Small print shops and school workshops put transfers and sublimation prints on shirts, bags and flat blanks, often with one person at the bench. They need a bench heat press of the clamshell type, with a bed that pulls out like a drawer so that a garment can be laid out away from the hot plate. The user sets temperature and time, slides the bed home and pulls a lever down. The press must then stay shut on its own and open on its own when the time is up, so that nobody scorches the work by looking away. It must also open if the power fails.

It stands on an ordinary bench, often under a shelf, and one person moves it. Expect 60 pressings a day in a dry room at 10 to 35 °C.

The maker is a general equipment firm with sheet-metal, machining, welding, casting, moulding, coating and electronics capacity in house or close by, and the usual catalogue suppliers. Volume is 2,000 a year.

| Need | Target or limit |
|---|---|
| Print size | at least 340 × 260 mm |
| Pressing force | at least 3 kN |
| Hand force to reach it | at most 150 N |
| Work thickness | 0 to 12 mm |
| Plates parallel when shut | within 0.5° |
| Plate temperature | up to 200 °C, within 10 min from cold |
| Supply | 230 V through an IEC C13 cord, at most 1.5 kW |
| Bed drawn clear of the hot plate | at least 230 mm |
| Height, fully open | at most 700 mm |
| Bench space, bed out | at most 850 × 450 mm |
| Mass | at most 25 kg |
| Opening | by itself, also in a power cut |
| Life | 80,000 pressings |

The designer's answer:

## What 3 kN on a shirt asks of the frame

A 380 × 290 mm plate covers the print with a margin. I size the structure for 3.4 kN, about an eighth over the target. The plate's centre sits 225 mm in front of the arm's pivot, so the arm must resist 3,400 × 0.225 = 765 Nm.

The pads are 10 mm of rebonded foam under 8 mm of silicone sponge. I estimate their stiffness at 680 N/mm, so 3.4 kN squeezes them 5 mm. The force therefore arises only at the end of the stroke, which suits a toggle.

## Shutting, holding and letting go

| Choice | Taken | Alternative | Why it loses |
|---|---|---|---|
| Force | toggle linkage | plain lever of 336 mm | 3,000 × 225 / 336 = 2.0 kN at the hand |
| Lever length | 336 mm to the grip | 480 mm, for 150 N before friction | stands about 775 mm high when open |
| Staying shut | toggle stopped short of its line, magnet holding the lever | toggle past its line | stays shut in a power cut |
| Place of the magnet | 139 mm from the lever's pivot | at the arm's tip | 3,400 × 225 / 247 = 3.1 kN to hold |
| Lifting the head | damped gas spring | coil spring | needs a separate damper |
| Drawer under load | platen sinks onto the frame | platen fixed to the slides | 1.7 kN through each slide |

The crank is 98 mm and the links are 99 mm. The keeper lands on the magnet 4.5° before they line up, so the links push 98 × sin 4.5° = 7.7 mm off the lever's pivot. With friction of 0.1 on 7 mm shaft radii, the joints can take up about 4 × 0.7 = 2.8 mm of that. The toggle cannot lock. PTFE-lined bushes keep the friction that low.

At 3.4 kN the platen alone puts 3,400 × 225 / 102 = 7.5 kN on the links. The magnet sits on the arm, which follows the lever, so its leverage is 139 − 157 × 7.7 / 102 = 127 mm. The keeper then pulls with 7,500 × 7.7 / 127 = 455 N, or about 465 N with the lever's spring, and the links carry 8.2 kN together. The magnet is rated at 550 N.

The closing arm trips a limit switch, and the control board powers the magnet until the time is up. When the magnet lets go, a torsion spring lifts the lever: 3.6 Nm against 2.3 Nm of lever weight. A 700 N gas spring raises the arm through 38°, and the arm's heels land on two polyurethane buffers.

## One knob for shirts and thick blanks

An M16 screw in the arm's block sets the head's height. Its end pushes on a 6.35 mm spreader plate, and a boss traps its collar to lift the head. From its nominal setting the head can rise 15.4 mm and drop 21.7 mm. The collar has 0.3 mm of play over 22 mm, so the head can tilt 0.8° and settle on the work. A guide pin in a slotted plate keeps it from turning with the screw.

## Keeping heat in the plate

The heater is cast into an aluminium plate with a ribbed back. From a 10 °C room, about 2.5 kg × 0.96 kJ/kgK × 190 K is 456 kJ, or 6 minutes at 1,300 W before losses. Ceramic spacers separate the plate from the spreader and cover, with two 8 mm layers of E-glass felt between them.

The cover should still reach about 75 °C, and a warning label alone stops no burn. A guard of 0.91 mm sheet therefore stands 8 mm clear of the cover's top, front and sides, but 4 mm above its raised corners and the hump over the cable. It sits on ceramic spacers below the loop handles and carries the label. The thumb screws have tall heads that reach through it.

The guard weighs about 1 kg and hangs 1 × 9.81 × 0.25 = 2.5 Nm on the arm. A 600 N gas spring would start to raise the arm with only 600 × 0.0305 = 18 Nm. The 700 N spring starts with 21 Nm, which makes up for the guard. I put the weight of arm and head at about 18 Nm on the same pivot.

## A drawer that never carries the press load

Three-rail ball slides, 250 mm long, travel 245 mm. The platen floats on four springs, 2 mm above the frame. At about 4 × 6.1 N/mm × 6.5 mm = 160 N it has sunk until two bearers rest on the side plates, so the slides are spared the rest.

The platen is a drawn 1.9 mm tray. Tray and bearers weigh about 2.5 kg; a 12 mm aluminium plate of the same outline weighs 3.9 kg.

## Materials and making at 2,000 a year

| Pieces | Material | Process | What it asks of the shape |
|---|---|---|---|
| Side plates, cheeks, lever plates, bridge, spreader, links, handle straps | S355 | laser cut; pivots reamed | stock gauges, play at tabs |
| Cross plates, arm web, guide plate, bearers | S235 | laser cut, welded | tabs or straight weld edges |
| Foot bars, deck, brackets | S235 | laser cut, folded | inside radius equal to thickness |
| Pivot tubes and bosses, block | S235 | cut to length, bored or tapped | stock sections |
| Cover, lower platen | DC01 | drawn, trimmed, pierced | round corners, shallow relief |
| Control box and back, cover guard | DC01 | laser cut, folded | bend reliefs |
| Pivot and link shafts | C45 | turned, ground | thread reliefs |
| Pressure screw, anchor pin, spring pin | 42CrMo4 | machined from bar | stock diameters |
| Stop bar, swivel boss, keeper and backing, guide pin | 11SMnPb30 | machined from bar | plain steps |
| Heat platen | A380 | die cast round the heater, faced, PTFE coated | draft, supports for the heater |
| Lever and float springs | spring steel | coiled | stock wire |
| Gas spring sleeves, grip core | 6061-T6 | cut from tube and bar | one section |
| Buffers, grip, pads, felt | TPU, foam, silicone, E-glass | cut from tube or sheet | plain outlines |
| Control board | FR4 | etched, soldered | clear screw heads |

Bought parts include the slides, gas spring, bushes, magnet, heater, feet, knob, handles, relay, power supply, display, sensor, thermal fuse, connectors and fasteners.

## Building it

1. Weld and coat the frame, arm, lever and lower platen.
2. Fit the slides and feet to the frame, and press in the bushes.
3. Fit the gas spring to the arm, pin both in the frame, then add the stop bar.
4. Stand the lever in the frame. Slide its spring in from the front; the shaft then traps it. Add the links.
5. Build the head, with the guard clamped under its handles, run its screw up into the block and fit the knob.
6. Screw the sprung platen to the slides, set the 2 mm gap and lay the pads.
7. Fit the control box, lead in the wires, close its back and test earth, insulation and heat.

## Check against the brief

| Target | Verdict |
|---|---|
| Print 340 × 260 mm | met: 380 × 290 mm |
| 3 kN | structure sized for 3.4 kN, except two spots in the side plates that should yield; force to be tested |
| Hand force 150 N | **missed**: about 215 N before friction |
| Work 0 to 12 mm | met: 12.4 mm of free gap at the top setting, and 21.7 mm of downward travel |
| Parallel within 0.5° | parallel by layout, but the collar allows 0.8°; the tilt left under load, with the arm's give, has to be worked out; to be tested |
| 200 °C in 10 min | to be tested; 6 min before losses |
| 230 V, 1.5 kW | met: 1.3 kW heater and a 15 W supply, C14 inlet |
| Bed 230 mm clear | met: 261 mm of pad with the head at its lowest setting |
| Height 700 mm | met: 633 mm |
| Bench 850 × 450 mm | met: about 760 × 406 mm; the runners may lengthen it to 850 mm at most |
| Mass 25 kg | about 21 kg by adding up the pieces, without the runners; to be weighed with them |
| Opens by itself | holds by the sums above; to be tested |
| 80,000 pressings | not shown: the side plates must change first; to be tested |

The hand force peaks before the end. At 2.7° of lever travel short of the stop, 2.2 kN has built up and the links push 15.9 mm off the lever's pivot and 109 mm off the arm's: 2,190 × 225/109 × 15.9/336 = 214 N. At 3.4 kN the same sum gives about 255 N. Friction and frame give add to both, so I expect about 325 N at 3.4 kN. At 150 N the press gives roughly 1.8 kN. I kept the lever short to stay under the shelf. With friction in the same proportion, 3 kN takes 215 × 325 / 255 = 274 N, so a pull of 150 N needs a lever of 336 × 274 / 150 = 614 mm and a stronger spring to lift it. Open, the press then stands 633 + 278 × sin 78° = 905 mm high, so a question to the buyer: may it, or may the pull reach 274 N?

Other weak spots:

- **Knob set too tight.** The head lands on its rear edge and bends the pressure screw with an estimated 120 to 160 Nm. The screw is tempered 42CrMo4 for that reason. At its 13.5 mm thread root, 160 Nm makes about 660 MPa, against some 750 MPa at yield. How often the thread bears that before it cracks is still to be calculated before release.
- **Side plates.** The root of the lower control-box slot and the arm pivot's bore should yield locally on the first full-force stroke. Both spots need thicker or reinforced plate, or the slot a place off the column's edge, and a fatigue sum for 80,000 strokes. Inspect both after the endurance test.
- **Magnet.** Warm, it may hold only about 490 N against the 465 N needed at 3.4 kN. Try this on the first press; the keeper's nuts trim it.
- **Cover.** I expect about 75 °C, and 95 °C over the wiring. The guard leaves the cover's back bare for the cable, and its middle bare below the arm. Both bare places can burn a hand, so the guard must be extended over them and over the spreader, which its screws heat from the plate, with openings only for the cable, the pressure screw's boss and the guide pin. How warm cover and guard get has to be tested before release.
- **Drawer.** Its pull leaves 18 mm for the fingers, so a deeper one has to be chosen, and leaning on the drawn-out front edge can tip the press. The pull then reaches 363 mm past the front feet, and the press, about 21 kg, is centred some 88 mm behind them, so 21 × 9.81 × 88 / 363 = 50 N on the pull is enough. Two runners on the frame must reach along the bench to below the pull, so that a lean can't tip it; they add mass and take bench space when the bed is in. Their shape and fixing have to be worked out together with the slides, which must stay firmly guided.

Still missing from the model that follows:

- Runners: no release without them.
- Stronger side plates, the longer guard and the deeper pull: the same holds for these.
- Lever length: release waits for the buyer's answer.

design.py (build123d, millimetres) builds the pieces and their assembly, and ends with product, the parts list, where each made piece names the folder of its shop programs. Its other words: bodies: what moves as one, the first standing still; joins: how the copies of a body hold; joints: a tree, each at 0 in the pose drawn; stops: copies that meet at the end of a range; loops: pins that close a linkage; followers: pushed along until they touch; springs: their two ends; cables: drawn only; order: each copy with the way it comes from, and how far; show: about six seconds of the product at work; along: threaded on before the wire is fixed; yearly: how many are made in a year; spec: the ratings, loads, sizes and flows of such a product. Part 1 of 2:

FILE: design.py
"""Auto-open clamshell heat press, 290 x 380, with a drawer. Head open, drawer out."""
from math import acos, asin, atan2, cos, degrees, radians, tan

from build123d import *


PLATE, SHEET, DECK_T = 4.76, 2.28, 2.66
SPREADER_T = 6.35  # the stock gauge above 5, for full threads
TRAY_T, BOX_T, COVER_T = 1.9, 1.21, 0.91
TAB_PLAY, SEAM = 0.2, 0.2
CLEAR = {3: 3.4, 4: 4.5, 5: 5.5, 6: 6.6, 8: 9}  # ISO 273 clearance holes
PAN_HEADS = {3: (5.6, 2.4), 3.9: (7.4, 3.2), 4: (8, 3.1), 5: (9.5, 3.7), 6: (12, 4.6)}  # ISO 7045: across, high
BUTTON_HEADS = {4: (7.6, 2.2), 6: (10.5, 3.3), 8: (14, 4.4)}  # ISO 7380
TAP_DEPTH = {6: 14, 8: 18}  # in the ends of bars

# Frame; places are (x, z)
SIDE_IN = 66
SIDE_OUT = SIDE_IN + PLATE
BASE_LOW, BASE_TOP, BASE_END = 21, 69, 315
ARM_PIVOT, LEVER_PIVOT, ANCHOR = (0, 192), (20, 290), (-40, 45)
LEAN = 4  # of the column's back
CROSS_PLATES = [((-52, 45), 90 - LEAN), ((226, 38), 0)]
CROSS_W, CROSS_TAB = 32, 25
FOOT_X, FOOT_Y = (-26, 284), 120
BAR_W, BAR_H, BAR_L, BAR_TOP = 38, 12, 280, 23
FOOT_H = BAR_TOP - SHEET
SWITCH_AT, SWITCH_HOLES = (-14.5, 125), [(-5.15, 11.1), (5.15, -11.1)]  # V3 microswitch pattern
SWITCH_T, SWITCH_HINGE = 10.3, (9.2, -10)
FRAME_EARTH = (-14, 118)  # on the far plate

# Linkage; places on the arm and the lever are (x, z) from their pivots, with the press closed
OPEN = 38
TOGGLE = 4.5  # degrees short of straight when the keeper lands; the keeper's nuts set it
CRANK, LINK_W = 98, 25
CHEEK_IN = 55.7
CHEEK_OUT = CHEEK_IN + PLATE
SHAFT_D, PIVOT_BORE, SHAFT_LEAD = 13.95, 14, (0.2, 0.8)  # ground shafts with a lead-in
BUSH_D, BUSH_L, BOSS_L = 16, 10, 10  # seats for ISO 3547 wrapped bushes
SHAFT_THREAD, SHAFT_END, RELIEF_D, RELIEF_W = 12, 12.5, 9.6, 3
TUBE_D, TUBE_WALL, SPACER_T, WASHER_T, WASHER_BORE = 19.05, 2, 5, 2.5, 14.5
WIRE_D, COIL_R, COIL_PITCH, COILS, PRELOAD = 3.5, 10, 6, 14, 45  # the lever spring gives 1.3 Nm open and 3.6 Nm closed
ARM_LOW, ARM_TOP, ARM_END, HEEL = -10, 18, 247, -10
DECK_START, DECK_TOP = 90, ARM_TOP + DECK_T
LINK_PIN, LUG = (193, 4), (13, -42)
STOP_D, SPRING_PIN_D, PIN_D = 12.7, 9.525, 7.938
BUFFER_D, BUFFER_BORE, BUFFER_L = 19, 12.4, 13
STOP = (HEEL - BUFFER_D / 2, 22)
EYE_W, SLEEVE_WALL, SLEEVE_D = 10, 1.4, 12.7
UPPER_SLEEVE_L, LOWER_SLEEVE_L = 50, 59
CLIP_Y, CLIP_GROOVE_W, CLIP_GROOVE_D = 64.7, 1.05, 8  # DIN 6799
WEB_X, WEB_TAB = 95, 9
GUIDE_X, GUIDE_TAB, MAGNET_X, SCREW_X = 127, 15, 157, 225
BLOCK_W, BLOCK_H, BLOCK_Z = 31.75, 19.05, 2
MAGNET_D, MAGNET_H, LEAD_HOLE = 40, 27, (131, 20)
KEEPER_X, KEEPER_D, KEEPER_T, KEEPER_PITCH = 139, 50, 6, 31
KEEPER_Z = ARM_PIVOT[1] + DECK_TOP + MAGNET_H - LEVER_PIVOT[1]
BACKING_T, BACKING_H, CONE_D = 1.5, 4.5, (23, 14)
RECESS_D, RECESS, CUSHION_T, KEY_HOLE = 15, 3.5, 1, 6.5
STUD_SEAT = BUTTON_HEADS[8][1] + CUSHION_T - RECESS
BRIDGE_Z, BRIDGE_TAB = -32, 19
GRIP, GRIP_D, GRIP_BORE, GRIP_L, CORE_D = (333, -43), 30, 18.5, 111, 19.05

# Head; heights are from the platen's face, places from its middle
HEAD_DROP = 83
PLATEN_L, PLATEN_W, PLATEN_T, PLATEN_RIM, RIB_TOP = 290, 380, 5, 9, 23
HEATER_D, HEATER_Z, HEATER_END, HEATER_TIP = 6.5, 7.5, (-100, 20), 23
SADDLES = [(x, side * y) for x, y in ((0, 20), (85, 53), (0, 86), (-120, 119), (-15, 152), (75, 152), (120, 60)) for side in (-1, 1)]
SADDLE_D, CHAPLET_D = 10, 4  # saddles on the die and chaplets on the heater hold it for casting
COVER_L, COVER_W, COVER_RIM, COVER_TOP = 297, 388, 8.5, 37.5
EMBOSS, EMBOSS_SLOPE = 4, 30
GUARD_GAP, GUARD_LOW = 8, 12  # air between cover and guard, less the emboss over the raised corners and hump, and the height of the guard's lower edge
POST_SPACER, FELT_T, FELT_HOLE = 16, 8, 15  # heat breaks
SPACER_SEAT = COVER_TOP - COVER_T - POST_SPACER
POSTS = [(x, y) for x in (-42, 42) for y in (-45, 45)]
CORNERS = [(x, y) for x in (-132, 132) for y in (-177, 177)]
SENSOR, CUTOUT, EARTH, SEAT_TOP = (-72, -50), (-100, 52), (-110, -50), 14
SPREADER_TOP = COVER_TOP + SPREADER_T
BOSS_D, BOSS_H, BOSS_BORE, SOCKET_D, SOCKET_H = 48, 12.5, 16.5, 23, 5.3
BOSS_SCREWS = [tuple(p.position)[:2] for p in PolarLocations(18, 3, 60)]
SCREW_D, SCREW_PITCH, COLLAR_D, COLLAR_H = 16, 2, 22, 5
SHOULDER, STEM_D, STEM_L, CROSS_Z = 81.5, 9.9, 20, 7
SCREW_UP = HEAD_DROP + BLOCK_Z - BLOCK_H / 2 - SPREADER_TOP - BOSS_H - PAN_HEADS[5][1]
SCREW_DOWN = SPREADER_TOP + SHOULDER - HEAD_DROP - DECK_TOP
HUB_D, HUB_H, HUB_BORE, KNOB_D = 26, 15, 10, 49
GUIDE_L, GUIDE_THREAD, GUIDE_END = 87, 8, 12
LOOP_PITCH, LOOP_Y, LOOP_H = 120, 172, 49
GLAND_Z, GLAND_HOLE = 22.5, 16.5
COVER_EARTH_Y = -48
INSERT_L = {3: 8, 6: 14}  # threads in the handles

# Drawer
SLIDE_X, SLIDE_Z, SLIDE_T = 67, 46, 12.7
SLIDE_SCREWS = (40, 118, 215)
RAIL_OUT, TRAVEL = 112, 245
TRAY_L, TRAY_W, TRAY_H, TRAY_TOP = 305, 392, 13, 94
PAD_L, PAD_R, FOAM_T, SILICONE_T = 295, 4, 10, 8
BEARER_X, SINK = 80, 2  # the platen floats on springs and sinks onto the frame under 160 N; its nuts set the gap
FLOAT_WIRE, FLOAT_D, FLOAT_L, FLOAT_FREE = 1.2, 10, 14, 18.5
FLOAT_PITCH, FLOAT_Y = 110, 16  # on the brackets' flanges
FLOATS = [(x * FLOAT_PITCH / 2, y * (SIDE_OUT + SLIDE_T + FLOAT_Y)) for y in (-1, 1) for x in (-1, 1)]
BRACKET_L, BRACKET_PITCH = 139, 82
PULL_PITCH, PULL_Z = 88, -8.7

# Control box; places are from its lower rear edge
BOX_AT, BOX_Y, BOX_H = (-106, 216), 65.6, 132
SLOPE, SLOPE_X, SLOPE_L, BOX_FLOOR = 24, 11, 96, 78
BOX_SCREWS = [(72, 73), (64, 28)]
CONNECTOR = (39, 58)
TAB_Y, BACK_SCREW_Z, FLOOR_SCREW_X = 58.5, (25, 107), 33
DISPLAY_X, DISPLAY_BODY = 47, (60, 100)
INLET, ROCKER = (-31, 34), (28, 34)  # (y, z) on the back
INLET_T, INLET_PITCH = 6, 36
RELAY, RELAY_PITCH, SUPPLY, SUPPLY_PITCH = (-26, 84), 47.6, (25, 76), 39.1
OUTLET, EARTH_STUD = (58, 25), (45, -15)  # (x, y) on the floor
SHELL_EARTH = (42, 24)  # on the far side
BOARD_L, BOARD_W, BOARD_T, BOARD_LIFT = 84, 60, 1.6, 8
BOARD_HOLES = [(x, y) for x in (-37, 37) for y in (-25, 25)]
JST_PITCH = {"PH": 2, "XH": 2.5, "VH": 3.96}
BOARD_PLUGS = {  # place, series and wired pins; no two are alike, so the leads can't be swapped
    "supply": ((-24, 22), "VH", (1, 2)), "relay": ((-24, -22), "PH", (1, 3)), "magnet": ((-9, -22), "XH", (1, 2)),
    "switch": ((6, -22), "XH", (1, 3)), "sensor": ((19, 22), "PH", (1, 2)), "display": ((-6, 22), "XH", (1, 2, 3, 4)),
}

ON = (Align.CENTER, Align.CENTER, Align.MIN)
UNDER = (Align.CENTER, Align.CENTER, Align.MAX)
NEAR, FAR, FLIP = Rot(90, 0, 0), Rot(-90, 0, 0), Rot(180, 0, 0)
AHEAD = Location(Plane.YZ)


def xz(place, y=0):
    return Pos(place[0], y, place[1])


def side_view(place):
    return place.position.X, place.position.Z


def aim(start, end):
    """The frame at start whose x axis points at end."""
    way = end.position - start.position
    return Pos(start.position) * Rot(0, -degrees(atan2(way.Z, way.X)), 0)


def toggle_line(arm_angle):
    """From the lever's pivot to the arm's link pin."""
    return Vector(ARM_PIVOT) + Vector(LINK_PIN).rotate(Axis.Z, arm_angle) - Vector(LEVER_PIVOT)


def crank_angle(arm_angle):
    """Slope of the line from the lever's pivot to its link pin."""
    span = toggle_line(arm_angle)
    cosine = (CRANK**2 + span.length**2 - LINK**2) / (2 * CRANK * span.length)
    return degrees(atan2(span.Y, span.X) + acos(cosine))


LINK = toggle_line(0).length / cos(radians(TOGGLE / 2)) - CRANK
CRANK_CLOSED = crank_angle(0)
SWING = crank_angle(OPEN) - CRANK_CLOSED
CRANK_PIN = tuple(Vector(CRANK, 0).rotate(Axis.Z, CRANK_CLOSED))[:2]
ARM = xz(ARM_PIVOT) * Rot(0, -OPEN, 0)
LEVER = xz(LEVER_PIVOT) * Rot(0, -SWING, 0)
PIVOTS = [ARM, ARM * xz(LINK_PIN), LEVER, LEVER * xz(CRANK_PIN)]
STRUT, STRUT_END = aim(ARM * xz(LUG), xz(ANCHOR)), aim(xz(ANCHOR), ARM * xz(LUG))
KEEPER = LEVER * Pos(KEEPER_X, 0, KEEPER_Z)
HEAD = ARM * Pos(SCREW_X, 0, -HEAD_DROP)
SCREW = HEAD * Pos(0, 0, SPREADER_TOP) * Rot(0, 0, 32)
GLAND = HEAD * Pos(-COVER_L / 2, 0, GLAND_Z) * AHEAD * FLIP
COVER_STUD = Pos(0, COVER_EARTH_Y) * GLAND
DRAWER = Pos(SCREW_X + TRAVEL, 0, TRAY_TOP)
PULL = DRAWER * Pos(TRAY_L / 2, 0, PULL_Z) * AHEAD
SWITCH = xz(SWITCH_AT, SWITCH_T - SIDE_IN) * Rot(0, LEAN, 0) * NEAR
BOX = xz(BOX_AT) * Rot(0, LEAN, 0)
BACK = BOX * AHEAD
SOCKET = BOX * xz(CONNECTOR, -BOX_Y) * NEAR
SHELL_STUD = BOX * xz(SHELL_EARTH, BOX_Y) * FAR
FASCIA = Pos(SLOPE_X, 0, BOX_H) * Rot(0, SLOPE, 0)
BROW = aim(FASCIA * Pos(SLOPE_L, 0, 0), Pos(BOX_FLOOR, 0, 0))  # down the box's front
FRONT = BROW * Pos(52, 0, 0) * Rot(0, 0, 90) * FLIP
DISPLAY = BOX * FASCIA * Pos(DISPLAY_X, 0, 0)
BOARD = BOX * FRONT * Pos(0, 0, BOARD_LIFT)


def outline(*corners):
    """A polygon of corners (x, y) or (x, y, radius)."""
    with BuildSketch() as shape:
        with BuildLine():
            Polyline([c[:2] for c in corners], close=True)
        make_face()
        for x, y, radius in (c for c in corners if len(c) == 3):
            fillet(shape.vertices().sort_by_distance((x, y, 0))[0], radius)
    return shape.sketch


def folded(t, *corners):
    """Section of a bent sheet, from its outside corners, clockwise; inside radius t."""
    outside = [Vector(corner) for corner in corners]
    inward = [(b - a).normalized().rotate(Axis.Z, -90) for a, b in zip(outside, outside[1:])]
    inside = [p + (a + b) * t / (1 + a.dot(b)) for p, a, b in zip(outside, inward[:1] + inward, inward + inward[-1:])]

    def skin(points, radius):
        return [(p.X, p.Y, radius) if p in points[1:-1] else (p.X, p.Y) for p in points]

    return outline(*skin(inside, t), *skin(outside[::-1], 2 * t))


def holes(d, *places):
    with Locations(*places):
        Circle(d / 2, mode=Mode.SUBTRACT)


def tapped_bar(d, length, thread):
    with BuildPart() as bar:
        Cylinder(d / 2, length)
        with Locations(Pos(0, 0, length / 2), FLIP * Pos(0, 0, length / 2)):
            Hole(thread / 2, TAP_DEPTH[thread])
    return bar.part


def tube(d, bore, length):
    with BuildPart() as piece:
        Cylinder(d / 2, length, align=ON)
        Hole(bore / 2)
    return piece.part


# ---- Frame

def side_plate(anchor_d, small_holes):
    with BuildPart() as plate:
        with BuildSketch():
            add(outline((-62.5, BASE_LOW, 6), (BASE_END, BASE_LOW, 5), (BASE_END, BASE_TOP, 5),
                        (17, BASE_TOP, 21), (26.5, 133, 120), (22.5, 178, 80), (6, 214, 12),
                        (5.5, 255, 45), (35, 284, 14), (35, 307, 14), (-3, 302.5, 60), (-39, 308, 21)))
            add(outline((-30, 182, 3), (-24.5, 149, 2), (-10.5, 166, 3), (-16, 185, 3)), mode=Mode.SUBTRACT)
            add(outline((-29, 108.5, 3), (-24.5, 76, 1.5), (-10.5, 93, 3), (-16, 111, 3)), mode=Mode.SUBTRACT)
            with Locations([(x, BASE_LOW) for x in FOOT_X]):
                Rectangle(BAR_W + TAB_PLAY, 2 * (BAR_TOP - BASE_LOW), mode=Mode.SUBTRACT)
            with Locations([Pos(*place) * Rot(0, 0, angle) for place, angle in CROSS_PLATES]):
                Rectangle(CROSS_TAB + TAB_PLAY, PLATE + TAB_PLAY, mode=Mode.SUBTRACT)
            with Locations([side_view(Pos(end - 10, 0) * BOX * xz(p)) for p, end in zip(BOX_SCREWS, (0, 4))]):
                SlotCenterToCenter(20, CLEAR[6], mode=Mode.SUBTRACT)
            holes(PIVOT_BORE, ARM_PIVOT, LEVER_PIVOT)
            holes(CLEAR[8], side_view(ARM * xz(STOP)))
            holes(anchor_d + 0.3, ANCHOR)
            holes(CLEAR[4], *[(SLIDE_X + x, SLIDE_Z) for x in SLIDE_SCREWS])
            holes(*small_holes)
        extrude(amount=PLATE, dir=(0, 0, 1))
    return plate.part


def make_side_plate():
    return side_plate(PIN_D, [CLEAR[3], *[side_view(SWITCH * Pos(*p)) for p in SWITCH_HOLES]])


def make_far_side_plate():
    return side_plate(SPRING_PIN_D, [CLEAR[4], FRAME_EARTH])


def make_cross_plate():
    with BuildPart() as plate:
        with BuildSketch():
            Rectangle(CROSS_W, 2 * SIDE_IN)
            Rectangle(CROSS_TAB, 2 * SIDE_OUT)
        extrude(amount=PLATE / 2, both=True)
    return plate.part


def make_foot_bar():
    with BuildPart() as bar:
        with BuildSketch(Plane.XZ):
            add(folded(SHEET, (-BAR_W / 2, -BAR_H), (-BAR_W / 2, 0), (BAR_W / 2, 0), (BAR_W / 2, -BAR_H)))
        extrude(amount=BAR_L / 2, both=True)
        with GridLocations(0, 2 * FOOT_Y, 1, 2):
            Hole(CLEAR[5] / 2)
    return bar.part


def make_stop_bar():
    return tapped_bar(STOP_D, 2 * SIDE_IN, 8)


def make_stop_buffer():
    return tube(BUFFER_D, BUFFER_BORE, BUFFER_L)


def make_anchor_pin():
    with BuildPart() as pin:
        Cylinder(PIN_D / 2, 2 * SIDE_OUT)
        with Locations((0, 0, -SIDE_IN)):  # a shoulder stops it at the near plate, a clip at the far one
            Cylinder(SPRING_PIN_D / 2, SIDE_IN + SIDE_OUT, align=ON)
        ends = pin.edges().filter_by(GeomType.CIRCLE).sort_by(Axis.Z)
        chamfer([ends[0], ends[-1]], 0.5)
        with Locations((0, 0, CLIP_Y)):
            add(tube(SPRING_PIN_D + 1, CLIP_GROOVE_D, CLIP_GROOVE_W), mode=Mode.SUBTRACT)
    return pin.part


# ---- Arm, lever and links

def shouldered_shaft(shoulder):
    r, tip, (lead, lead_l) = SHAFT_THREAD / 2, shoulder + SHAFT_END, SHAFT_LEAD
    half = [(SHAFT_D / 2, shoulder - lead_l), (SHAFT_D / 2 - lead, shoulder), (RELIEF_D / 2, shoulder),
            (RELIEF_D / 2, shoulder + RELIEF_W), (r, shoulder + RELIEF_W), (r, tip - 1), (r - 1, tip), (0, tip)]
    with BuildPart() as shaft:  # shoulders keep the nuts from pinching the joint
        with BuildSketch(Plane.XZ):
            add(outline(*half, *[(x, -z) for x, z in reversed(half)]))
        revolve()
    return shaft.part


def make_pivot_shaft():
    return shouldered_shaft(SIDE_OUT)


def make_link_shaft():
    return shouldered_shaft(SIDE_OUT + WASHER_T)


def make_pivot_tube():
    return tube(TUBE_D, BUSH_D, 2 * CHEEK_IN)


def make_pivot_boss():
    return tube(TUBE_D, BUSH_D, BOSS_L)  # two of them leave room for the lever spring


def spring_leg(bar, bar_d, side):
    """Slope and length of a leg of the lever spring, from the coil to 8 past the bar that it lies on."""
    reach = (Vector(side_view(bar)) - Vector(LEVER_PIVOT)) * side
    slant = asin((COIL_R + (WIRE_D + bar_d) / 2) / reach.length)
    return degrees(atan2(reach.Y, reach.X) - side * slant), reach.length * cos(slant) + 8


def lever_spring_run():
    """From the tip on the stop bar, round the lever's shaft, to the tip under the lever's tube."""
    (slope_in, leg_in), (slope_out, leg_out) = spring_leg(ARM * xz(STOP), STOP_D, -1), spring_leg(PIVOTS[3], TUBE_D, 1)
    height = (COILS + (slope_in - slope_out) / 360) * COIL_PITCH
    coil = Pos(0, 0, -height / 2) * Rot(0, 0, slope_in + 90) * Edge.make_helix(COIL_PITCH, height, COIL_R, lefthand=True)
    tip_in, tip_out = coil @ 0 - Vector(leg_in, 0).rotate(Axis.Z, slope_in), coil @ 1 + Vector(leg_out, 0).rotate(Axis.Z, slope_out)
    return Wire([Edge.make_line(tip_in, coil @ 0), coil, Edge.make_line(coil @ 1, tip_out)])


def make_lever_spring():
    run = lever_spring_run()
    with BuildPart() as spring:  # carries the lever's weight, so that it lifts off the magnet at any pressure
        with BuildSketch(Plane(run @ 0, z_dir=run % 0)):
            Circle(WIRE_D / 2)
        sweep(path=run)
    return spring.part


def make_cheek():
    with BuildPart() as cheek:
        with BuildSketch():
            add(outline((ARM_END, ARM_LOW, 2), (ARM_END, ARM_TOP, 3), (0, ARM_TOP, 5),
                        (-3, 27, 2), (HEEL, 27, 1), (HEEL, 11, 10), (-13, 5, 10), (-13, -12, 10),  # heel for the buffer
                        (1.5, -25, 10), (1.5, -53.5, 11), (29.5, -53.5, 11), (13.5, ARM_LOW, 8)))
            with Locations((WEB_X, ARM_TOP)):
                Rectangle(PLATE + TAB_PLAY, 2 * WEB_TAB, mode=Mode.SUBTRACT)
            with Locations((GUIDE_X, ARM_LOW)):
                Rectangle(GUIDE_TAB + TAB_PLAY, 2 * PLATE, mode=Mode.SUBTRACT)
            holes(BUSH_D, (0, 0), LINK_PIN)
            holes(CLEAR[6], LUG)
        extrude(amount=PLATE, dir=(0, 0, 1))
    return cheek.part


def make_arm_web():
    with BuildPart() as web:
        with BuildSketch():
            Rectangle(2 * CHEEK_IN, 24, align=(Align.CENTER, Align.MAX))
            Rectangle(2 * CHEEK_OUT, WEB_TAB, align=(Align.CENTER, Align.MAX))
        extrude(amount=PLATE / 2, both=True)
    return web.part


def make_guide_plate():
    with BuildPart() as plate:
        with BuildSketch():
            Rectangle(24, 2 * CHEEK_IN)
            Rectangle(GUIDE_TAB, 2 * CHEEK_OUT)
            SlotOverall(11, 8.6, mode=Mode.SUBTRACT)  # keeps the head square and lets it tilt
        extrude(amount=PLATE)
    return plate.part


def make_deck():
    nose = ARM_END + DECK_T
    with BuildPart() as deck:
        with BuildSketch(Plane.XZ):
            add(folded(DECK_T, (DECK_START, DECK_TOP), (nose, DECK_TOP), (nose, ARM_LOW + 2)))
        extrude(amount=CHEEK_OUT, both=True)
        for x, y, d in (SCREW_X, 0, 18), (MAGNET_X, 0, CLEAR[5]), (GUIDE_X, 0, 11), (*LEAD_HOLE, 8):
            with Locations((x, y, DECK_TOP)):
                Hole(d / 2)
    return deck.part

def make_block():
    with BuildPart() as block:
        Box(BLOCK_W, 2 * CHEEK_IN, BLOCK_H)
        Hole(SCREW_D / 2)
    return block.part


def make_spring_pin():
    return tapped_bar(SPRING_PIN_D, 2 * CHEEK_IN, 6)


def make_upper_sleeve():
    return tube(SLEEVE_D, SLEEVE_D - 2 * SLEEVE_WALL, UPPER_SLEEVE_L)


def make_lower_sleeve():
    return tube(SLEEVE_D, SLEEVE_D - 2 * SLEEVE_WALL, LOWER_SLEEVE_L)

def make_lever_plate():
    windows = [((283, -18, 2.2), (231, -13, 4), (231, -21.7, 4), (283, -22.7, 2.2)),
               ((211, -11.3, 3), (146, -9.7, 2), (146, -14, 2), (171, -24, 8), (214, -20.5, 2)),
               ((107, -7.5, 3), (76, -6.5, 5), (54, -20, 4), (69, -29, 3), (107, -14, 3)),
               ((61, -3, 4), (24, 0.7, 2.5), (24, -4.3, 2.5), (46, -17, 3))]
    with BuildPart() as plate:
        with BuildSketch():
            add(outline((-13, 13.7, 12), (-13, -8, 12), (90, -59, 13), (125, -42, 100), (205, -29, 400),
                        (277, -31, 50), (338.5, -59.5, 12), (349, -37, 12), (286, -8.5, 50)))
            for window in windows:
                add(outline(*window), mode=Mode.SUBTRACT)
            with Locations((KEEPER_X, BRIDGE_Z)):
                Rectangle(BRIDGE_TAB + TAB_PLAY, PLATE + TAB_PLAY, mode=Mode.SUBTRACT)
            holes(BUSH_D, (0, 0), CRANK_PIN)
            holes(CLEAR[8], GRIP)
        extrude(amount=PLATE, dir=(0, 0, 1))
    return plate.part


def make_bridge():
    with BuildPart() as bridge:
        with BuildSketch():
            Rectangle(CROSS_W, 2 * CHEEK_IN)
            Rectangle(BRIDGE_TAB, 2 * CHEEK_OUT)
            SlotOverall(70, 42, rotation=90)  # wider behind the keeper
            holes(CLEAR[8], (0, 0))
        extrude(amount=PLATE / 2, both=True)
    return bridge.part


def make_grip_core():
    return tapped_bar(CORE_D, 2 * CHEEK_IN, 8)


def make_grip():
    return tube(GRIP_D, GRIP_BORE, GRIP_L)


def make_link():
    with BuildPart() as link:
        with BuildSketch():
            with Locations((LINK / 2, 0)):
                SlotCenterToCenter(LINK, LINK_W)
                SlotCenterToCenter(50, 7.5, mode=Mode.SUBTRACT)
            holes(PIVOT_BORE, (0, 0), (LINK, 0))
        extrude(amount=PLATE)
    return link.part


def make_keeper():
    with BuildPart() as keeper:
        Cylinder(KEEPER_D / 2, KEEPER_T, align=ON)
        with Locations((0, 0, KEEPER_T)):
            CounterBoreHole(KEY_HOLE / 2, RECESS_D / 2, RECESS)  # seat of the stud's head, and a way in for its key
        with GridLocations(KEEPER_PITCH, 0, 2, 1):
            Hole(4 / 2)
    return keeper.part


def make_keeper_backing():
    with BuildPart() as backing:
        Cylinder(KEEPER_D / 2, BACKING_T, align=ON)
        with Locations((0, 0, BACKING_T)):
            Cone(CONE_D[0] / 2, CONE_D[1] / 2, BACKING_H - BACKING_T, align=ON)
        with Locations(FLIP):
            CounterBoreHole(CLEAR[8] / 2, RECESS_D / 2, STUD_SEAT)  # flat seat under the stud's head
        with GridLocations(KEEPER_PITCH, 0, 2, 1):
            Hole(CLEAR[4] / 2)
    return backing.part


# ---- Head

def make_pressure_screw():
    with BuildPart() as screw:
        Cylinder(COLLAR_D / 2, COLLAR_H, align=ON)
        Cylinder(SCREW_D / 2, SHOULDER, align=ON)
        chamfer(screw.edges().sort_by(Axis.Z)[-1], 1.5)
        Cylinder(STEM_D / 2, SHOULDER + STEM_L, align=ON)
        chamfer(screw.edges().sort_by(Axis.Z)[-1], 0.5)
        with Locations(Pos(0, 0, SHOULDER + CROSS_Z) * NEAR):
            Hole(3 / 2)
    return screw.part


def make_swivel_boss():
    with BuildPart() as boss:
        Cylinder(BOSS_D / 2, BOSS_H, align=ON)
        chamfer(boss.edges().sort_by(Axis.Z)[-1], 1)
        with Locations(FLIP):
            CounterBoreHole(BOSS_BORE / 2, SOCKET_D / 2, SOCKET_H)  # traps the screw's collar
        with Locations(BOSS_SCREWS):
            Hole(CLEAR[5] / 2)
    return boss.part


def make_spreader():
    pin = GUIDE_X - SCREW_X
    half = [(56, 57, 10), (-56, 57, 10), (-56, 12, 10), (pin - 12, 12, 10)]
    with BuildPart() as plate:
        with BuildSketch():
            add(outline(*half, *[(x, -y, r) for x, y, r in reversed(half)]))
            holes(CLEAR[6], *POSTS)
            holes(5, *BOSS_SCREWS)
            holes(GUIDE_THREAD, (pin, 0))
        extrude(amount=SPREADER_T, dir=(0, 0, 1))
    return plate.part


def make_guide_pin():
    with BuildPart() as pin:
        Cylinder(PIN_D / 2, GUIDE_L, align=ON)
        chamfer(pin.edges().filter_by(GeomType.CIRCLE), 0.8)
    return pin.part


def heater_run():
    # Corners of the heater's serpentine
    half = [HEATER_END, (85, HEATER_END[1]), (85, 86), (-120, 86), (-120, 152), (120, 152)]
    return half + [(x, -y) for x, y in reversed(half)]


def make_heater():
    run = [(x, y, HEATER_Z) for x, y in heater_run()]
    tips = [(*run[i][:2], HEATER_TIP) for i in (0, -1)]
    with BuildPart() as heater:
        with BuildLine():
            FilletPolyline(tips[0], *run, tips[1], radius=[7] + [28] * (len(run) - 2) + [7])
        with BuildSketch(Plane(tips[0])):
            Circle(HEATER_D / 2)
        sweep()
        with Locations(tips):
            Cylinder(1.5, 6, align=ON)  # terminal pins, insulated from the sheath
        with Locations(SADDLES):
            Cylinder(CHAPLET_D / 2, HEATER_Z, align=ON)
    return heater.part


def platen_bosses():
    """Places, height, thread and thread depth of the bosses on the platen's back."""
    return [(POSTS, RIB_TOP, 6, 15), (CORNERS, RIB_TOP, 5, 15), ([SENSOR, CUTOUT, EARTH], SEAT_TOP, 4, 8.5)]


def platen_casting(stock=0):
    with BuildPart() as platen:
        with BuildSketch(Plane.XY.offset(-stock)):
            RectangleRounded(PLATEN_L, PLATEN_W, 7)
        extrude(amount=PLATEN_RIM + stock, taper=2)
        with BuildSketch(Plane.XY.offset(PLATEN_RIM)):  # ribbed back
            RectangleRounded(PLATEN_L - 7, PLATEN_W - 7, 4)
        extrude(amount=PLATEN_T - PLATEN_RIM, taper=5, mode=Mode.SUBTRACT)
        back = Plane.XY.offset(PLATEN_T)
        with BuildSketch(back):
            with BuildLine():
                FilletPolyline(heater_run(), radius=28)
                offset(amount=7)
            make_face()
        extrude(amount=2 * HEATER_Z - PLATEN_T, dir=(0, 0, 1), taper=4)
        fillet(platen.edges().group_by(Axis.Z)[-1], 4)
        with BuildSketch(back), Locations([(x, 0) for x, y in POSTS[::2]]):
            SlotOverall(PLATEN_W - 24, 6.5, rotation=90)
        extrude(amount=RIB_TOP - PLATEN_T, taper=3)
        fillet(platen.edges(Select.NEW).filter_by_position(Axis.Z, PLATEN_T + 0.01, RIB_TOP - 1), 1.5)
        with Locations((0, 0, SPACER_SEAT)), Locations(POSTS):  # the ribs stand clear of the spacers
            Cone(7.5, 7.8, RIB_TOP - SPACER_SEAT, align=ON, mode=Mode.SUBTRACT)
        for places, top, d, _ in platen_bosses():
            with Locations(back), Locations(places):
                Cone(d + 1.2, d + 0.5, min(top, SPACER_SEAT) - PLATEN_T, align=ON)
                Cone(d / 2 + 2, d / 2 + 1.4, top - PLATEN_T, align=ON)  # the tall ones end in a pilot for their spacer
        with Locations(back), Locations(SADDLES):  # level with ribs and pilots: the casting lies on them to be faced
            Cone(9.5, 8.5, RIB_TOP - PLATEN_T, align=ON)
        fillet(platen.edges().filter_by_position(Axis.Z, PLATEN_T - 0.01, PLATEN_T + 0.01), 1)
        with Locations((0, 0, RIB_TOP)), Locations(SADDLES):
            Cone(SADDLE_D / 2 - 0.5, SADDLE_D / 2 + 0.5, RIB_TOP - HEATER_Z - 1, align=UNDER, mode=Mode.SUBTRACT)
    return platen.part


def make_heat_platen():
    with BuildPart() as platen:
        add(platen_casting())
        add(make_heater(), mode=Mode.SUBTRACT)
        for places, top, d, depth in platen_bosses():
            with Locations([(x, y, top) for x, y in places]):
                Hole(d / 2, depth)
    return platen.part


def insulation_outline():
    """Clear of the corner posts and the handles' straps, with a bay for the wiring."""
    half = [(142, 164, 3), (120, 164, 8), (120, 187, 3), (78, 187, 3), (78, 158, 8), (-78, 158, 8), (-78, 187, 3),
            (-120, 187, 3), (-120, 164, 8), (-142, 164, 3), (-142, 70, 3), (-64, 70, 8)]
    return half + [(x, -y, r) for x, y, r in reversed(half)]


def make_insulation():
    with BuildPart() as felt:
        with BuildSketch():
            add(outline(*insulation_outline()))
            holes(FELT_HOLE, *POSTS)
        extrude(amount=FELT_T)
    return felt.part


def cover_holes():
    loops = [(x, y) for x in (-LOOP_PITCH / 2, LOOP_PITCH / 2) for y in (-LOOP_Y, LOOP_Y)]
    return [(CLEAR[6], POSTS + loops, COVER_TOP), (7, CORNERS, COVER_TOP + EMBOSS)]  # the hot platen's corners move out 0.8


def cover_form(inset):
    """The space within the cover's outer skin, or, inset by its thickness, within the inner one."""
    top, shift = COVER_TOP - inset, inset * tan(radians(EMBOSS_SLOPE / 2))
    with BuildPart() as form:
        with Locations((0, 0, COVER_RIM)):
            Box(2 * COVER_L, 2 * COVER_W, top - COVER_RIM, align=ON)
        with BuildSketch(Plane.XY.offset(top)):  # raised corners, and a hump over the cable
            with GridLocations(COVER_L, COVER_W, 2, 2):
                RectangleRounded(116 - 2 * shift, 176 - 2 * shift, 22 - shift)
            with Locations((-COVER_L / 2, 0)):
                RectangleRounded(70 - 2 * shift, 84 - 2 * shift, 22 - shift)
        extrude(amount=EMBOSS, taper=90 - EMBOSS_SLOPE)
        fillet(form.edges().group_by(Axis.Z)[-1], 9 - inset)
        field = form.faces().filter_by(Plane.XY).sort_by(Axis.Z)[1]
        fillet(field.inner_wires().edges(), 9 + inset)
        with BuildSketch():
            RectangleRounded(COVER_L - 2 * inset, COVER_W - 2 * inset, 10 - inset)
        extrude(amount=2 * top, mode=Mode.INTERSECT)
        walls = form.faces().filter_by(lambda face: abs(face.normal_at().Z) < 0.01)
        fillet(walls.edges().filter_by_position(Axis.Z, top - 1, 2 * top), 4 - inset)
    return form.part


def make_cover(pierced=True):
    with BuildPart() as cover:
        add(cover_form(0))
        add(cover_form(COVER_T), mode=Mode.SUBTRACT)
        if pierced:
            for d, places, _ in cover_holes():
                with Locations(places):
                    Hole(d / 2)
            for place, d in (GLAND, GLAND_HOLE), (COVER_STUD, CLEAR[4]):
                with Locations(HEAD.inverse() * place):
                    Hole(d / 2, 2)
    return cover.part


def make_cover_guard():
    front, side = (size / 2 + GUARD_GAP + COVER_T for size in (COVER_L, COVER_W))
    low = GUARD_LOW - COVER_TOP - GUARD_GAP
    with BuildPart() as guard:  # its back stays open for the cable
        with BuildSketch(Plane.YZ.offset(-COVER_L / 2)):
            add(folded(COVER_T, (-side, low), (-side, COVER_T), (side, COVER_T), (side, low)))
        extrude(amount=COVER_L / 2 + front - 4, dir=(1, 0, 0))
        with BuildSketch(Plane.XZ):
            add(folded(COVER_T, (front - 20, COVER_T), (front, COVER_T), (front, low)))
        extrude(amount=side - 4, both=True)  # the corners stay open as bend reliefs
        with BuildSketch():
            with Locations((-27, 0)):
                RectangleRounded(174, 124, 10)  # lets the spreader through, below the arm
            with Locations(CORNERS):
                Circle(18 / 2)  # for the thumb screws' heads
            with GridLocations(LOOP_PITCH, 2 * LOOP_Y, 2, 2):
                Circle(CLEAR[6] / 2)
        extrude(amount=2, mode=Mode.SUBTRACT)
    return guard.part


def make_handle_strap():
    with BuildPart() as strap:  # spreads a loop handle's pull under the thin cover
        with BuildSketch():
            RectangleRounded(LOOP_PITCH + 30, 26, 4)
            holes(CLEAR[6], *GridLocations(LOOP_PITCH, 0, 2, 1))
        extrude(amount=DECK_T)
    return strap.part


# ---- Drawer

def make_lower_platen(pierced=True):
    with BuildPart() as tray:
        with BuildSketch():
            RectangleRounded(TRAY_L, TRAY_W, 16)
        extrude(amount=-TRAY_H)
        fillet(tray.edges().group_by(Axis.Z)[-1], 3 * TRAY_T)
        offset(amount=-TRAY_T, openings=tray.faces().sort_by(Axis.Z)[0])
        if pierced:
            with Locations(DRAWER.inverse() * PULL), GridLocations(PULL_PITCH, 0, 2, 1):
                Hole(CLEAR[3] / 2, 3)
            with Locations(FLOATS):
                Hole(5 / 2)
    return tray.part


def make_bearer():
    low, tip = BASE_TOP + SINK - TRAY_TOP, TRAY_W / 2 - 10
    with BuildPart() as bearer:  # lands on the side plates under load and spares the slides
        with BuildSketch():
            add(outline((-tip, -TRAY_T), (-tip, -10, 2), (-95, low, 20), (95, low, 20), (tip, -10, 2), (tip, -TRAY_T)))
        extrude(amount=PLATE / 2, both=True)
    return bearer.part


def make_bracket():
    top = TRAY_TOP - TRAY_T - FLOAT_L - SLIDE_Z
    with BuildPart() as bracket:
        with BuildSketch(Plane.YZ):
            add(folded(SHEET, (0, -9), (0, top), (FLOAT_Y + 10, top)))
        extrude(amount=BRACKET_L / 2, both=True)
        with BuildSketch(Plane.XZ), GridLocations(BRACKET_PITCH, 0, 2, 1):
            SlotOverall(10, CLEAR[4])  # room to line the platen up with the head
        extrude(amount=-SHEET, mode=Mode.SUBTRACT)
        with Locations((0, FLOAT_Y, top)), GridLocations(FLOAT_PITCH, 0, 2, 1):
            Hole(CLEAR[5] / 2)
    return bracket.part


def make_float_spring():
    return tube(FLOAT_D, FLOAT_D - 2 * FLOAT_WIRE, FLOAT_L)


def pad(thickness):
    with BuildPart() as sheet:
        with BuildSketch():
            RectangleRounded(PAD_L, PLATEN_W, PAD_R)
        extrude(amount=thickness)
    return sheet.part


def make_foam_pad():
    return pad(FOAM_T)


def make_silicone_pad():
    return pad(SILICONE_T)


# ---- Control box

def make_box():
    bend, front_l = 2 * BOX_T, (BROW.position - Vector(BOX_FLOOR, 0, 0)).length
    ledge = FASCIA * Pos(0, 0, -BOX_T - SEAM)
    brow, ridge = (side_view(ledge * Pos(x, 0, -bend)) for x in (SLOPE_L - 1.7, -5))
    with BuildPart() as box:
        with BuildSketch(Plane.XZ):  # top, fascia and front
            add(folded(BOX_T, (0, BOX_H), (SLOPE_X, BOX_H), side_view(BROW), (BOX_FLOOR, 0)))
        extrude(amount=BOX_Y, both=True)
        with Locations([BROW * Pos(2.5, y) for y in (-BOX_Y, BOX_Y)]):  # bend reliefs
            Box(front_l, 2 * bend, 4, align=(Align.MIN, Align.CENTER, Align.CENTER), mode=Mode.SUBTRACT)
        with BuildSketch(Plane(BROW * Pos(4.5, 0) * AHEAD)):  # too deep to fold from the fascia, the sides come from the front
            add(folded(BOX_T, (-BOX_Y, -5), (-BOX_Y, 0), (BOX_Y, 0), (BOX_Y, -5)))
        extrude(amount=front_l - 7, dir=Plane(BROW).x_dir)
        with BuildPart() as side:
            with BuildSketch(Plane.XZ.offset(BOX_Y)):
                add(outline((bend, bend), (BOX_FLOOR - 1.94, bend), brow, ridge, (bend, ridge[1])))
                holes(8.7, *BOX_SCREWS)
            extrude(amount=BOX_T, dir=(0, 1, 0))
            # Floor, back and fascia lie on flanges all along
            for start, length in (Pos(BOX_FLOOR - 5, 0) * Rot(0, 180, 0), BOX_FLOOR - 8), (Rot(0, -90, 0) * Pos(3, 0), BOX_H - 6), (ledge, SLOPE_L - 6):
                with BuildSketch(Plane(start * AHEAD)):
                    add(folded(BOX_T, (-BOX_Y, -5), (-BOX_Y, 0), (5 - TAB_Y, 0)))
                extrude(amount=length)
            with Locations(*[AHEAD * Pos(-TAB_Y, z) for z in BACK_SCREW_Z], Pos(FLOOR_SCREW_X, -TAB_Y)):
                Hole(3 / 2, 2)
        add(side.part.mirror(Plane.XZ))
        with Locations(xz(CONNECTOR, -BOX_Y) * NEAR):
            Hole(GLAND_HOLE / 2, 2)
        with Locations(BOX.inverse() * SHELL_STUD):
            Hole(CLEAR[4] / 2, 2)
        with Locations(FASCIA * Pos(DISPLAY_X, 0, 0)):
            Box(DISPLAY_BODY[0] + 1, DISPLAY_BODY[1] + 1, 4, mode=Mode.SUBTRACT)
        with Locations(FRONT), Locations(BOARD_HOLES):
            Hole(4.2 / 2, 2)
    return box.part


def make_box_back():
    with BuildPart() as back:
        with BuildSketch(Plane.XZ):
            add(folded(BOX_T, (BOX_FLOOR - 0.5, -BOX_T), (-BOX_T, -BOX_T), (-BOX_T, BOX_H)))
        extrude(amount=BOX_Y, both=True)
        with BuildSketch(Plane.YZ):
            with Locations(INLET):
                Rectangle(27.4, 31.4)  # IEC 60320 C14 with fuse drawer
            with Locations(ROCKER):
                Rectangle(19.2, 12.9)
            with Locations(INLET), GridLocations(INLET_PITCH, 0, 2, 1):
                Circle(CLEAR[3] / 2)
            with Locations(RELAY), GridLocations(0, RELAY_PITCH, 1, 2):
                Circle(CLEAR[4] / 2)
            with Locations(SUPPLY), GridLocations(0, SUPPLY_PITCH, 1, 2):
                Circle(CLEAR[3] / 2)
            with Locations((0, 11), (0, 122)), GridLocations(8, 0, 12, 1):  # vents for relay and supply
                SlotOverall(7, 2.5, rotation=90)
            with Locations([(y, z) for y in (-TAB_Y, TAB_Y) for z in BACK_SCREW_Z]):
                Circle(CLEAR[4] / 2)
        extrude(amount=-BOX_T, mode=Mode.SUBTRACT)
        with Locations((FLOOR_SCREW_X, -TAB_Y), (FLOOR_SCREW_X, TAB_Y), EARTH_STUD):
            Hole(CLEAR[4] / 2, 2)
        with Locations(OUTLET):
            Hole(12.5 / 2, 2)
    return back.part


# ---- Bought parts

def make_screw(d, length, socket=False):
    """ISO 7380 with a socket, or ISO 7045 with a cross recess."""
    across, high = BUTTON_HEADS[d] if socket else PAN_HEADS[d]
    with BuildPart() as screw:
        Cylinder(across / 2, high, align=ON)
        fillet(screw.edges().sort_by(Axis.Z)[-1], high * (0.85 if socket else 0.6))
        Cylinder(d / 2, length, align=UNDER)
        with BuildSketch(Plane.XY.offset(high)):
            if socket:
                RegularPolygon(0.36 * d, 6)
            else:
                Rectangle(d, d / 5)
                Rectangle(d / 5, d)
        extrude(amount=-0.6 * high, mode=Mode.SUBTRACT)
    return screw.part


def hexagon(flats, height):
    with BuildPart() as prism:
        with BuildSketch():
            RegularPolygon(flats / 2, 6, major_radius=False)
        extrude(amount=height)
    return prism.part


def make_nut(d, flats, height):
    with BuildPart() as nut:
        add(hexagon(flats, height))
        Hole(d / 2)
    return nut.part


def make_flange_nut():
    with BuildPart() as nut:
        add(make_nut(4, 7, 4.5))
        add(tube(10, 4, 1.2))
    return nut.part


def make_dome_nut(d, flats):
    with BuildPart() as nut:
        Cylinder(0.475 * flats, 2 * d, align=ON)
        fillet(nut.edges().sort_by(Axis.Z)[-1], 0.46 * flats)
        add(hexagon(flats, 0.8 * d))
        Cylinder(d / 2, 1.2 * d, align=ON, mode=Mode.SUBTRACT)
    return nut.part


def make_foot_bolt():
    with BuildPart() as bolt:
        Cylinder(9, 2, align=UNDER)  # the nut clamps the foot bar against this plate
        Cylinder(5 / 2, 7.5, align=ON)
    return bolt.part


def make_foot():
    with BuildPart() as foot:
        with BuildSketch(Plane.XZ):
            add(outline((0, 5), (10, 5, 15), (23, 0), (25, 0), (25, 2, 1), (19, 7.5, 15), (12, 10.5, 2),
                        (12, FOOT_H, 1), (0, FOOT_H)))
        revolve()
        with Locations((0, 0, FOOT_H)):
            add(make_foot_bolt(), mode=Mode.SUBTRACT)
    return foot.part


def make_knob():
    with BuildPart() as knob:
        with BuildSketch(Plane.XY.offset(HUB_H)) as lobes:
            Circle(KNOB_D / 2)
            holes(11, *PolarLocations(KNOB_D / 2 + 2.5, 9).local_locations)
            fillet(lobes.vertices(), 1.5)
        extrude(amount=12)
        draft(knob.faces().group_by(Axis.Z)[1], Plane.XY.offset(HUB_H), 1.5)
        with BuildSketch(Plane.XZ):
            with BuildLine():
                Polyline((0, HUB_H + 16), (0, HUB_H + 12), (21, HUB_H + 12))
                TangentArc((0, HUB_H + 16), (21, HUB_H + 12), tangent=(1, 0))
            make_face()
        revolve()
        Cone(HUB_D / 2 - 0.4, HUB_D / 2 + 0.4, HUB_H, align=ON)
        Cylinder(HUB_BORE / 2, STEM_L + 3, align=ON, mode=Mode.SUBTRACT)
        with Locations(Pos(0, 0, CROSS_Z) * NEAR):
            Hole(CLEAR[3] / 2)  # the cross screw drives in double shear
    return knob.part


def make_loop_handle():
    ends = (-LOOP_PITCH / 2, LOOP_PITCH / 2)
    with BuildPart() as handle:
        with BuildLine(Plane.XZ):
            FilletPolyline((ends[0], 0), (ends[0], LOOP_H), (ends[1], LOOP_H), (ends[1], 0), radius=12)
        with BuildSketch(Plane((ends[0], 0, 0))):
            SlotOverall(16, 13)
        sweep()
        with GridLocations(LOOP_PITCH, 0, 2, 1):
            Cylinder(6 / 2, INSERT_L[6], align=ON, mode=Mode.SUBTRACT)
    return handle.part

def make_drawer_handle():
    outer, inner = PULL_PITCH / 2 + 6, PULL_PITCH / 2 - 6
    with BuildPart() as handle:
        with BuildSketch(Plane.XZ):
            add(outline((-outer, 0), (-inner, 0), (-inner, 18, 4), (inner, 18, 4), (inner, 0), (outer, 0),
                        (outer, 24, 6), (-outer, 24, 6)))
        extrude(amount=6, both=True, taper=2)
        with GridLocations(PULL_PITCH, 0, 2, 1):
            Cylinder(3 / 2, INSERT_L[3], align=ON, mode=Mode.SUBTRACT)
    return handle.part


def stepped(start, *steps):
    """Round steps (diameter, length), rising from z = start."""
    with BuildPart() as piece:
        for d, length in steps:
            with Locations((0, 0, start)):
                Cylinder(d / 2, length, align=ON)
            start += length
        fillet(piece.edges().sort_by(Axis.Z)[-1], 0.9)
    return piece.part


def make_gland(d, flats, height):
    with BuildPart() as gland:
        add(stepped(-8, (d, 13.5), (1.12 * flats, height - 5.5)))
        add(hexagon(flats, 3.5))
        Hole(d / 4)
    return gland.part


def bored(shape, d, top):
    with BuildPart() as piece:
        add(shape)
        with Locations((0, 0, top)):
            Hole(d / 2, top + 2)
    return piece.part


def make_electromagnet():
    return bored(stepped(0, (MAGNET_D, MAGNET_H)), 5, 10)


def make_grommet():
    return bored(stepped(-1.2, (11, 1.2), (8, DECK_T), (11, 1.2)), 4.5, 5)


def make_clinch_nut():
    return bored(stepped(-0.9, (8.7, 0.9), (11, 4)), 6, 5)


def make_plug():
    return bored(stepped(2, (18, 9), (15, 14), (16, 6)), 15, 8)


def make_clip():
    with BuildPart() as clip:
        add(tube(16, CLIP_GROOVE_D, 1))
        with Locations((5, 0)):
            Box(10, 6.9, 2, mode=Mode.SUBTRACT)
    return clip.part

def make_gas_spring():
    with BuildPart() as body:
        with Locations(AHEAD):
            add(stepped(0, (9, 24), (22, 68)))
            with Locations((0, 0, 92)):
                Hole(10.1 / 2, 62)
        Cylinder(7.5, EYE_W, rotation=(90, 0, 0))
        with Locations(NEAR):
            Hole((SPRING_PIN_D + 0.2) / 2)
    return body.part


def make_gas_rod():
    with BuildPart() as rod:
        with Locations(AHEAD):
            add(stepped(0, (9, 14), (10, 66)))
        Cylinder(7.5, EYE_W, rotation=(90, 0, 0))
        with Locations(NEAR):
            Hole((SPRING_PIN_D + 0.2) / 2)
    return rod.part


def rail(length, height, back, front):
    """A channel of the slide, open toward +z, or toward -z if front lies behind back."""
    wall = 1.2 if front > back else -1.2
    edge, inner = height / 2, height / 2 - 1.2
    with BuildPart() as channel:
        with BuildSketch(Plane.YZ):
            add(outline((-edge, front), (-edge, back, 2), (edge, back, 2), (edge, front),
                        (inner, front), (inner, back + wall), (-inner, back + wall), (-inner, front)))
        extrude(amount=length, dir=(1, 0, 0))
    return channel.part


def make_outer_rail():
    with BuildPart() as outer:
        add(rail(250, 45, 0, 11))
        with Locations((125, 0, 10.4)), GridLocations(0, 40, 1, 2):
            Box(250, 3.8, 1.2)
        with Locations((-0.6, 0)), GridLocations(0, 32, 1, 2):
            Box(1.2, 8, 11, align=ON)  # inward stop
        with BuildSketch():
            with Locations((49, 0)):
                RectangleRounded(45, 19, 3)
            with Locations((45, 0)):
                Rectangle(45, 13, mode=Mode.SUBTRACT)
            RectangleRounded(21, 24, 3)
            with Locations((203, 0)):
                Rectangle(7, 10)
            with Locations([(x, 0) for x in SLIDE_SCREWS + (61.5, 192)]):
                Circle(4.5 / 2)
            with Locations((53, 0), (183, 0)):
                Circle(6.5 / 2)
        extrude(amount=2, mode=Mode.SUBTRACT)
    return outer.part


def make_slide_buffer():
    with BuildPart() as buffer:
        with BuildSketch(Plane((7, 0, 0))):
            RectangleRounded(7, 20, 3)
            SlotOverall(14, 1.4, rotation=90, mode=Mode.SUBTRACT)
            holes(3.6, (0, 0))
        extrude(amount=4)
    return buffer.part


def make_middle_rail():
    with BuildPart() as middle:
        add(rail(235, 36, 4.5, 11))
        with Locations((88, 0, 5)):
            Box(44, 10, 3, mode=Mode.SUBTRACT)
        with Locations((4.4, 0, 5)):
            Box(1.2, 26, 6, align=ON)  # inward stop
    return middle.part


def make_ball_cage():
    with BuildPart() as cage:
        with Locations((157, 0, 5.7)):
            Box(100, 30, 0.8, align=ON)
            with Locations((0, 0, 2.5)), GridLocations(13, 29.2, 8, 2):
                Sphere(2.05)
            with Locations((-38, 0), (-13, 0)):
                Box(14, 12, 3, mode=Mode.SUBTRACT)
        with Locations((TRAVEL - RAIL_OUT + 8, 0, 6)), GridLocations(0, 17, 1, 2):
            Box(2, 4, 4, align=ON)  # outward stop
    return cage.part


def make_inner_rail():
    middle = SCREW_X - SLIDE_X
    with BuildPart() as inner:
        with Locations((5, 0)):
            add(rail(245, 25, SLIDE_T, 6.6))
        with Locations((6, 0, 7)):
            Box(2, 23, 5, align=ON)
        with Locations([(x, 0) for x in (20, 37, 49, 61, 232, middle - BRACKET_PITCH / 2, middle + BRACKET_PITCH / 2)]):
            Hole(4.5 / 2)
    return inner.part


def make_limit_switch():
    with BuildPart() as switch:
        with BuildSketch():
            RectangleRounded(16, 28, 2)
            holes(3.1, *SWITCH_HOLES)
        extrude(amount=SWITCH_T)
    return switch.part


def make_switch_lever():
    with BuildPart() as lever:
        with Locations(Pos(*SWITCH_HINGE, 0.5) * Rot(0, 0, -16)):
            Cylinder(1.15, 4.3, align=ON)
            Box(0.5, 42, 4.3, align=(Align.CENTER, Align.MIN, Align.MIN))
    return lever.part


def make_display():
    with BuildPart() as display:
        Box(74, 122, 1.2, align=ON)
        Box(*DISPLAY_BODY, 9, align=UNDER)
        with Locations((0, 0, 1.2)):
            Box(45, 78, 0.8, mode=Mode.SUBTRACT)
    return display.part


def make_inlet():
    with BuildPart() as inlet:
        with BuildSketch():
            RectangleRounded(46, 34, 5)
        extrude(amount=INLET_T)
        Box(27, 31, 20, align=UNDER)
        with Locations((0, -5, INLET_T - 17)):
            Box(24.5, 16.5, 17, align=ON, mode=Mode.SUBTRACT)
            with Locations((-7, 2), (7, 2), (0, -2)):
                Box(2, 4, 15, align=ON)
        with GridLocations(INLET_PITCH, 0, 2, 1):
            Hole(3.4 / 2)
    return inlet.part


def make_rocker():
    with BuildPart() as rocker:
        Box(21, 15, 2, align=ON)
        Box(16.6, 10, 5, align=ON)
        Box(19, 12.7, 11, align=UNDER)
        Box(7.8, 4.8, 17.1, align=UNDER)
    return rocker.part


def make_relay():
    with BuildPart() as relay:
        Box(44.5, 57, 23, align=ON)
        with Locations((0, 0, 23)), GridLocations(0, RELAY_PITCH, 1, 2):
            CounterBoreHole(4.5 / 2, 7, 20)
    return relay.part


def make_supply():
    with BuildPart() as supply:
        Box(62.5, 51, 28, align=ON)
        with Locations(FLIP), GridLocations(SUPPLY_PITCH, 0, 2, 1):
            Hole(3 / 2, 5)
    return supply.part


def make_board():
    with BuildPart() as board:
        with BuildSketch():
            Rectangle(BOARD_L, BOARD_W)
            holes(3.2, *BOARD_HOLES)
        extrude(amount=BOARD_T)
    return board.part


# ---- Assembly

def plates(frame, inside):
    return [frame * Pos(0, y, 0) * NEAR for y in (-inside, inside + PLATE)]


def outward(y, *frames):
    """Near and far places on each frame, z pointing away from the middle."""
    return [frame * turn * Pos(0, 0, y) for frame in frames for turn in (NEAR, FAR)]


def spots(frame, places, z):
    return [frame * Pos(x, y, z) for x, y in places]


def pair(frame, pitch, z):
    return spots(frame, [(-pitch / 2, 0), (pitch / 2, 0)], z)


FEET = [Pos(x, y) for x in FOOT_X for y in (-FOOT_Y, FOOT_Y)]
SLIDES = outward(SIDE_OUT, Pos(SLIDE_X, 0, SLIDE_Z))
SLIDE_FIXINGS = [slide * Pos(x, 0) for slide in SLIDES for x in SLIDE_SCREWS]
BRACKETS = [Pos(SCREW_X + TRAVEL, 0, SLIDE_Z) * Rot(0, 0, a) * Pos(0, SIDE_OUT + SLIDE_T) for a in (180, 0)]
BRACKET_FIXINGS = [p for bracket in BRACKETS for p in pair(bracket * FAR, BRACKET_PITCH, 0)]
LOOPS = spots(HEAD, [(0, -LOOP_Y), (0, LOOP_Y)], COVER_TOP)
RELAY_FIXINGS = pair(BACK * Pos(*RELAY) * Rot(0, 0, 90), RELAY_PITCH, 0)
SUPPLY_SEAT = BACK * Pos(*SUPPLY) * Rot(0, 0, 90)
EARTH_STUDS = [COVER_STUD, xz(FRAME_EARTH, SIDE_OUT) * FAR, SHELL_STUD, BOX * Pos(*EARTH_STUD, -BOX_T) * FLIP]  # on masked spots
EARTH_SEATS = [stud * FLIP * Pos(0, 0, wall) for stud, wall in zip(EARTH_STUDS, (COVER_T, PLATE, BOX_T, BOX_T))]
BACK_FIXINGS = [p for row in (*[BACK * Pos(0, z) for z in BACK_SCREW_Z], BOX * Pos(FLOOR_SCREW_X, 0) * Rot(0, 0, 90))
                for p in pair(row, 2 * TAB_Y, -BOX_T)]
COIL = xz(LEVER_PIVOT) * NEAR
FLOAT_SEATS = spots(DRAWER, FLOATS, -TRAY_T - FLOAT_L)
GUIDE = HEAD * Pos(GUIDE_X - SCREW_X, 0, SPREADER_TOP)
BOX_GLAND = BOX * Pos(*OUTLET, -BOX_T) * FLIP
MAINS, POWER = (BACK * Pos(*place, -BOX_T) * FLIP for place in (INLET, ROCKER))

if __name__ == "__main__":
    m3_nut, m4_nut, lock_nut = make_nut(3, 5.5, 2.4), make_nut(4, 7, 3.2), make_nut(4, 7, 5)
    m4_screw, dome_nut, ring_lug = make_screw(4, 12), make_dome_nut(12, 18), tube(8, 4.3, 0.8)

    def each(piece, places, shift=Location()):
        return [place * shift * piece for place in places]

    assembly = Compound(children=[
        Pos(0, -SIDE_IN) * NEAR * make_side_plate(),  # Side plate-1
        Pos(0, SIDE_OUT) * NEAR * make_far_side_plate(),  # Far side plate-1
        *each(make_cross_plate(), [xz(p) * Rot(0, -a, 0) for p, a in CROSS_PLATES]),  # Cross plate
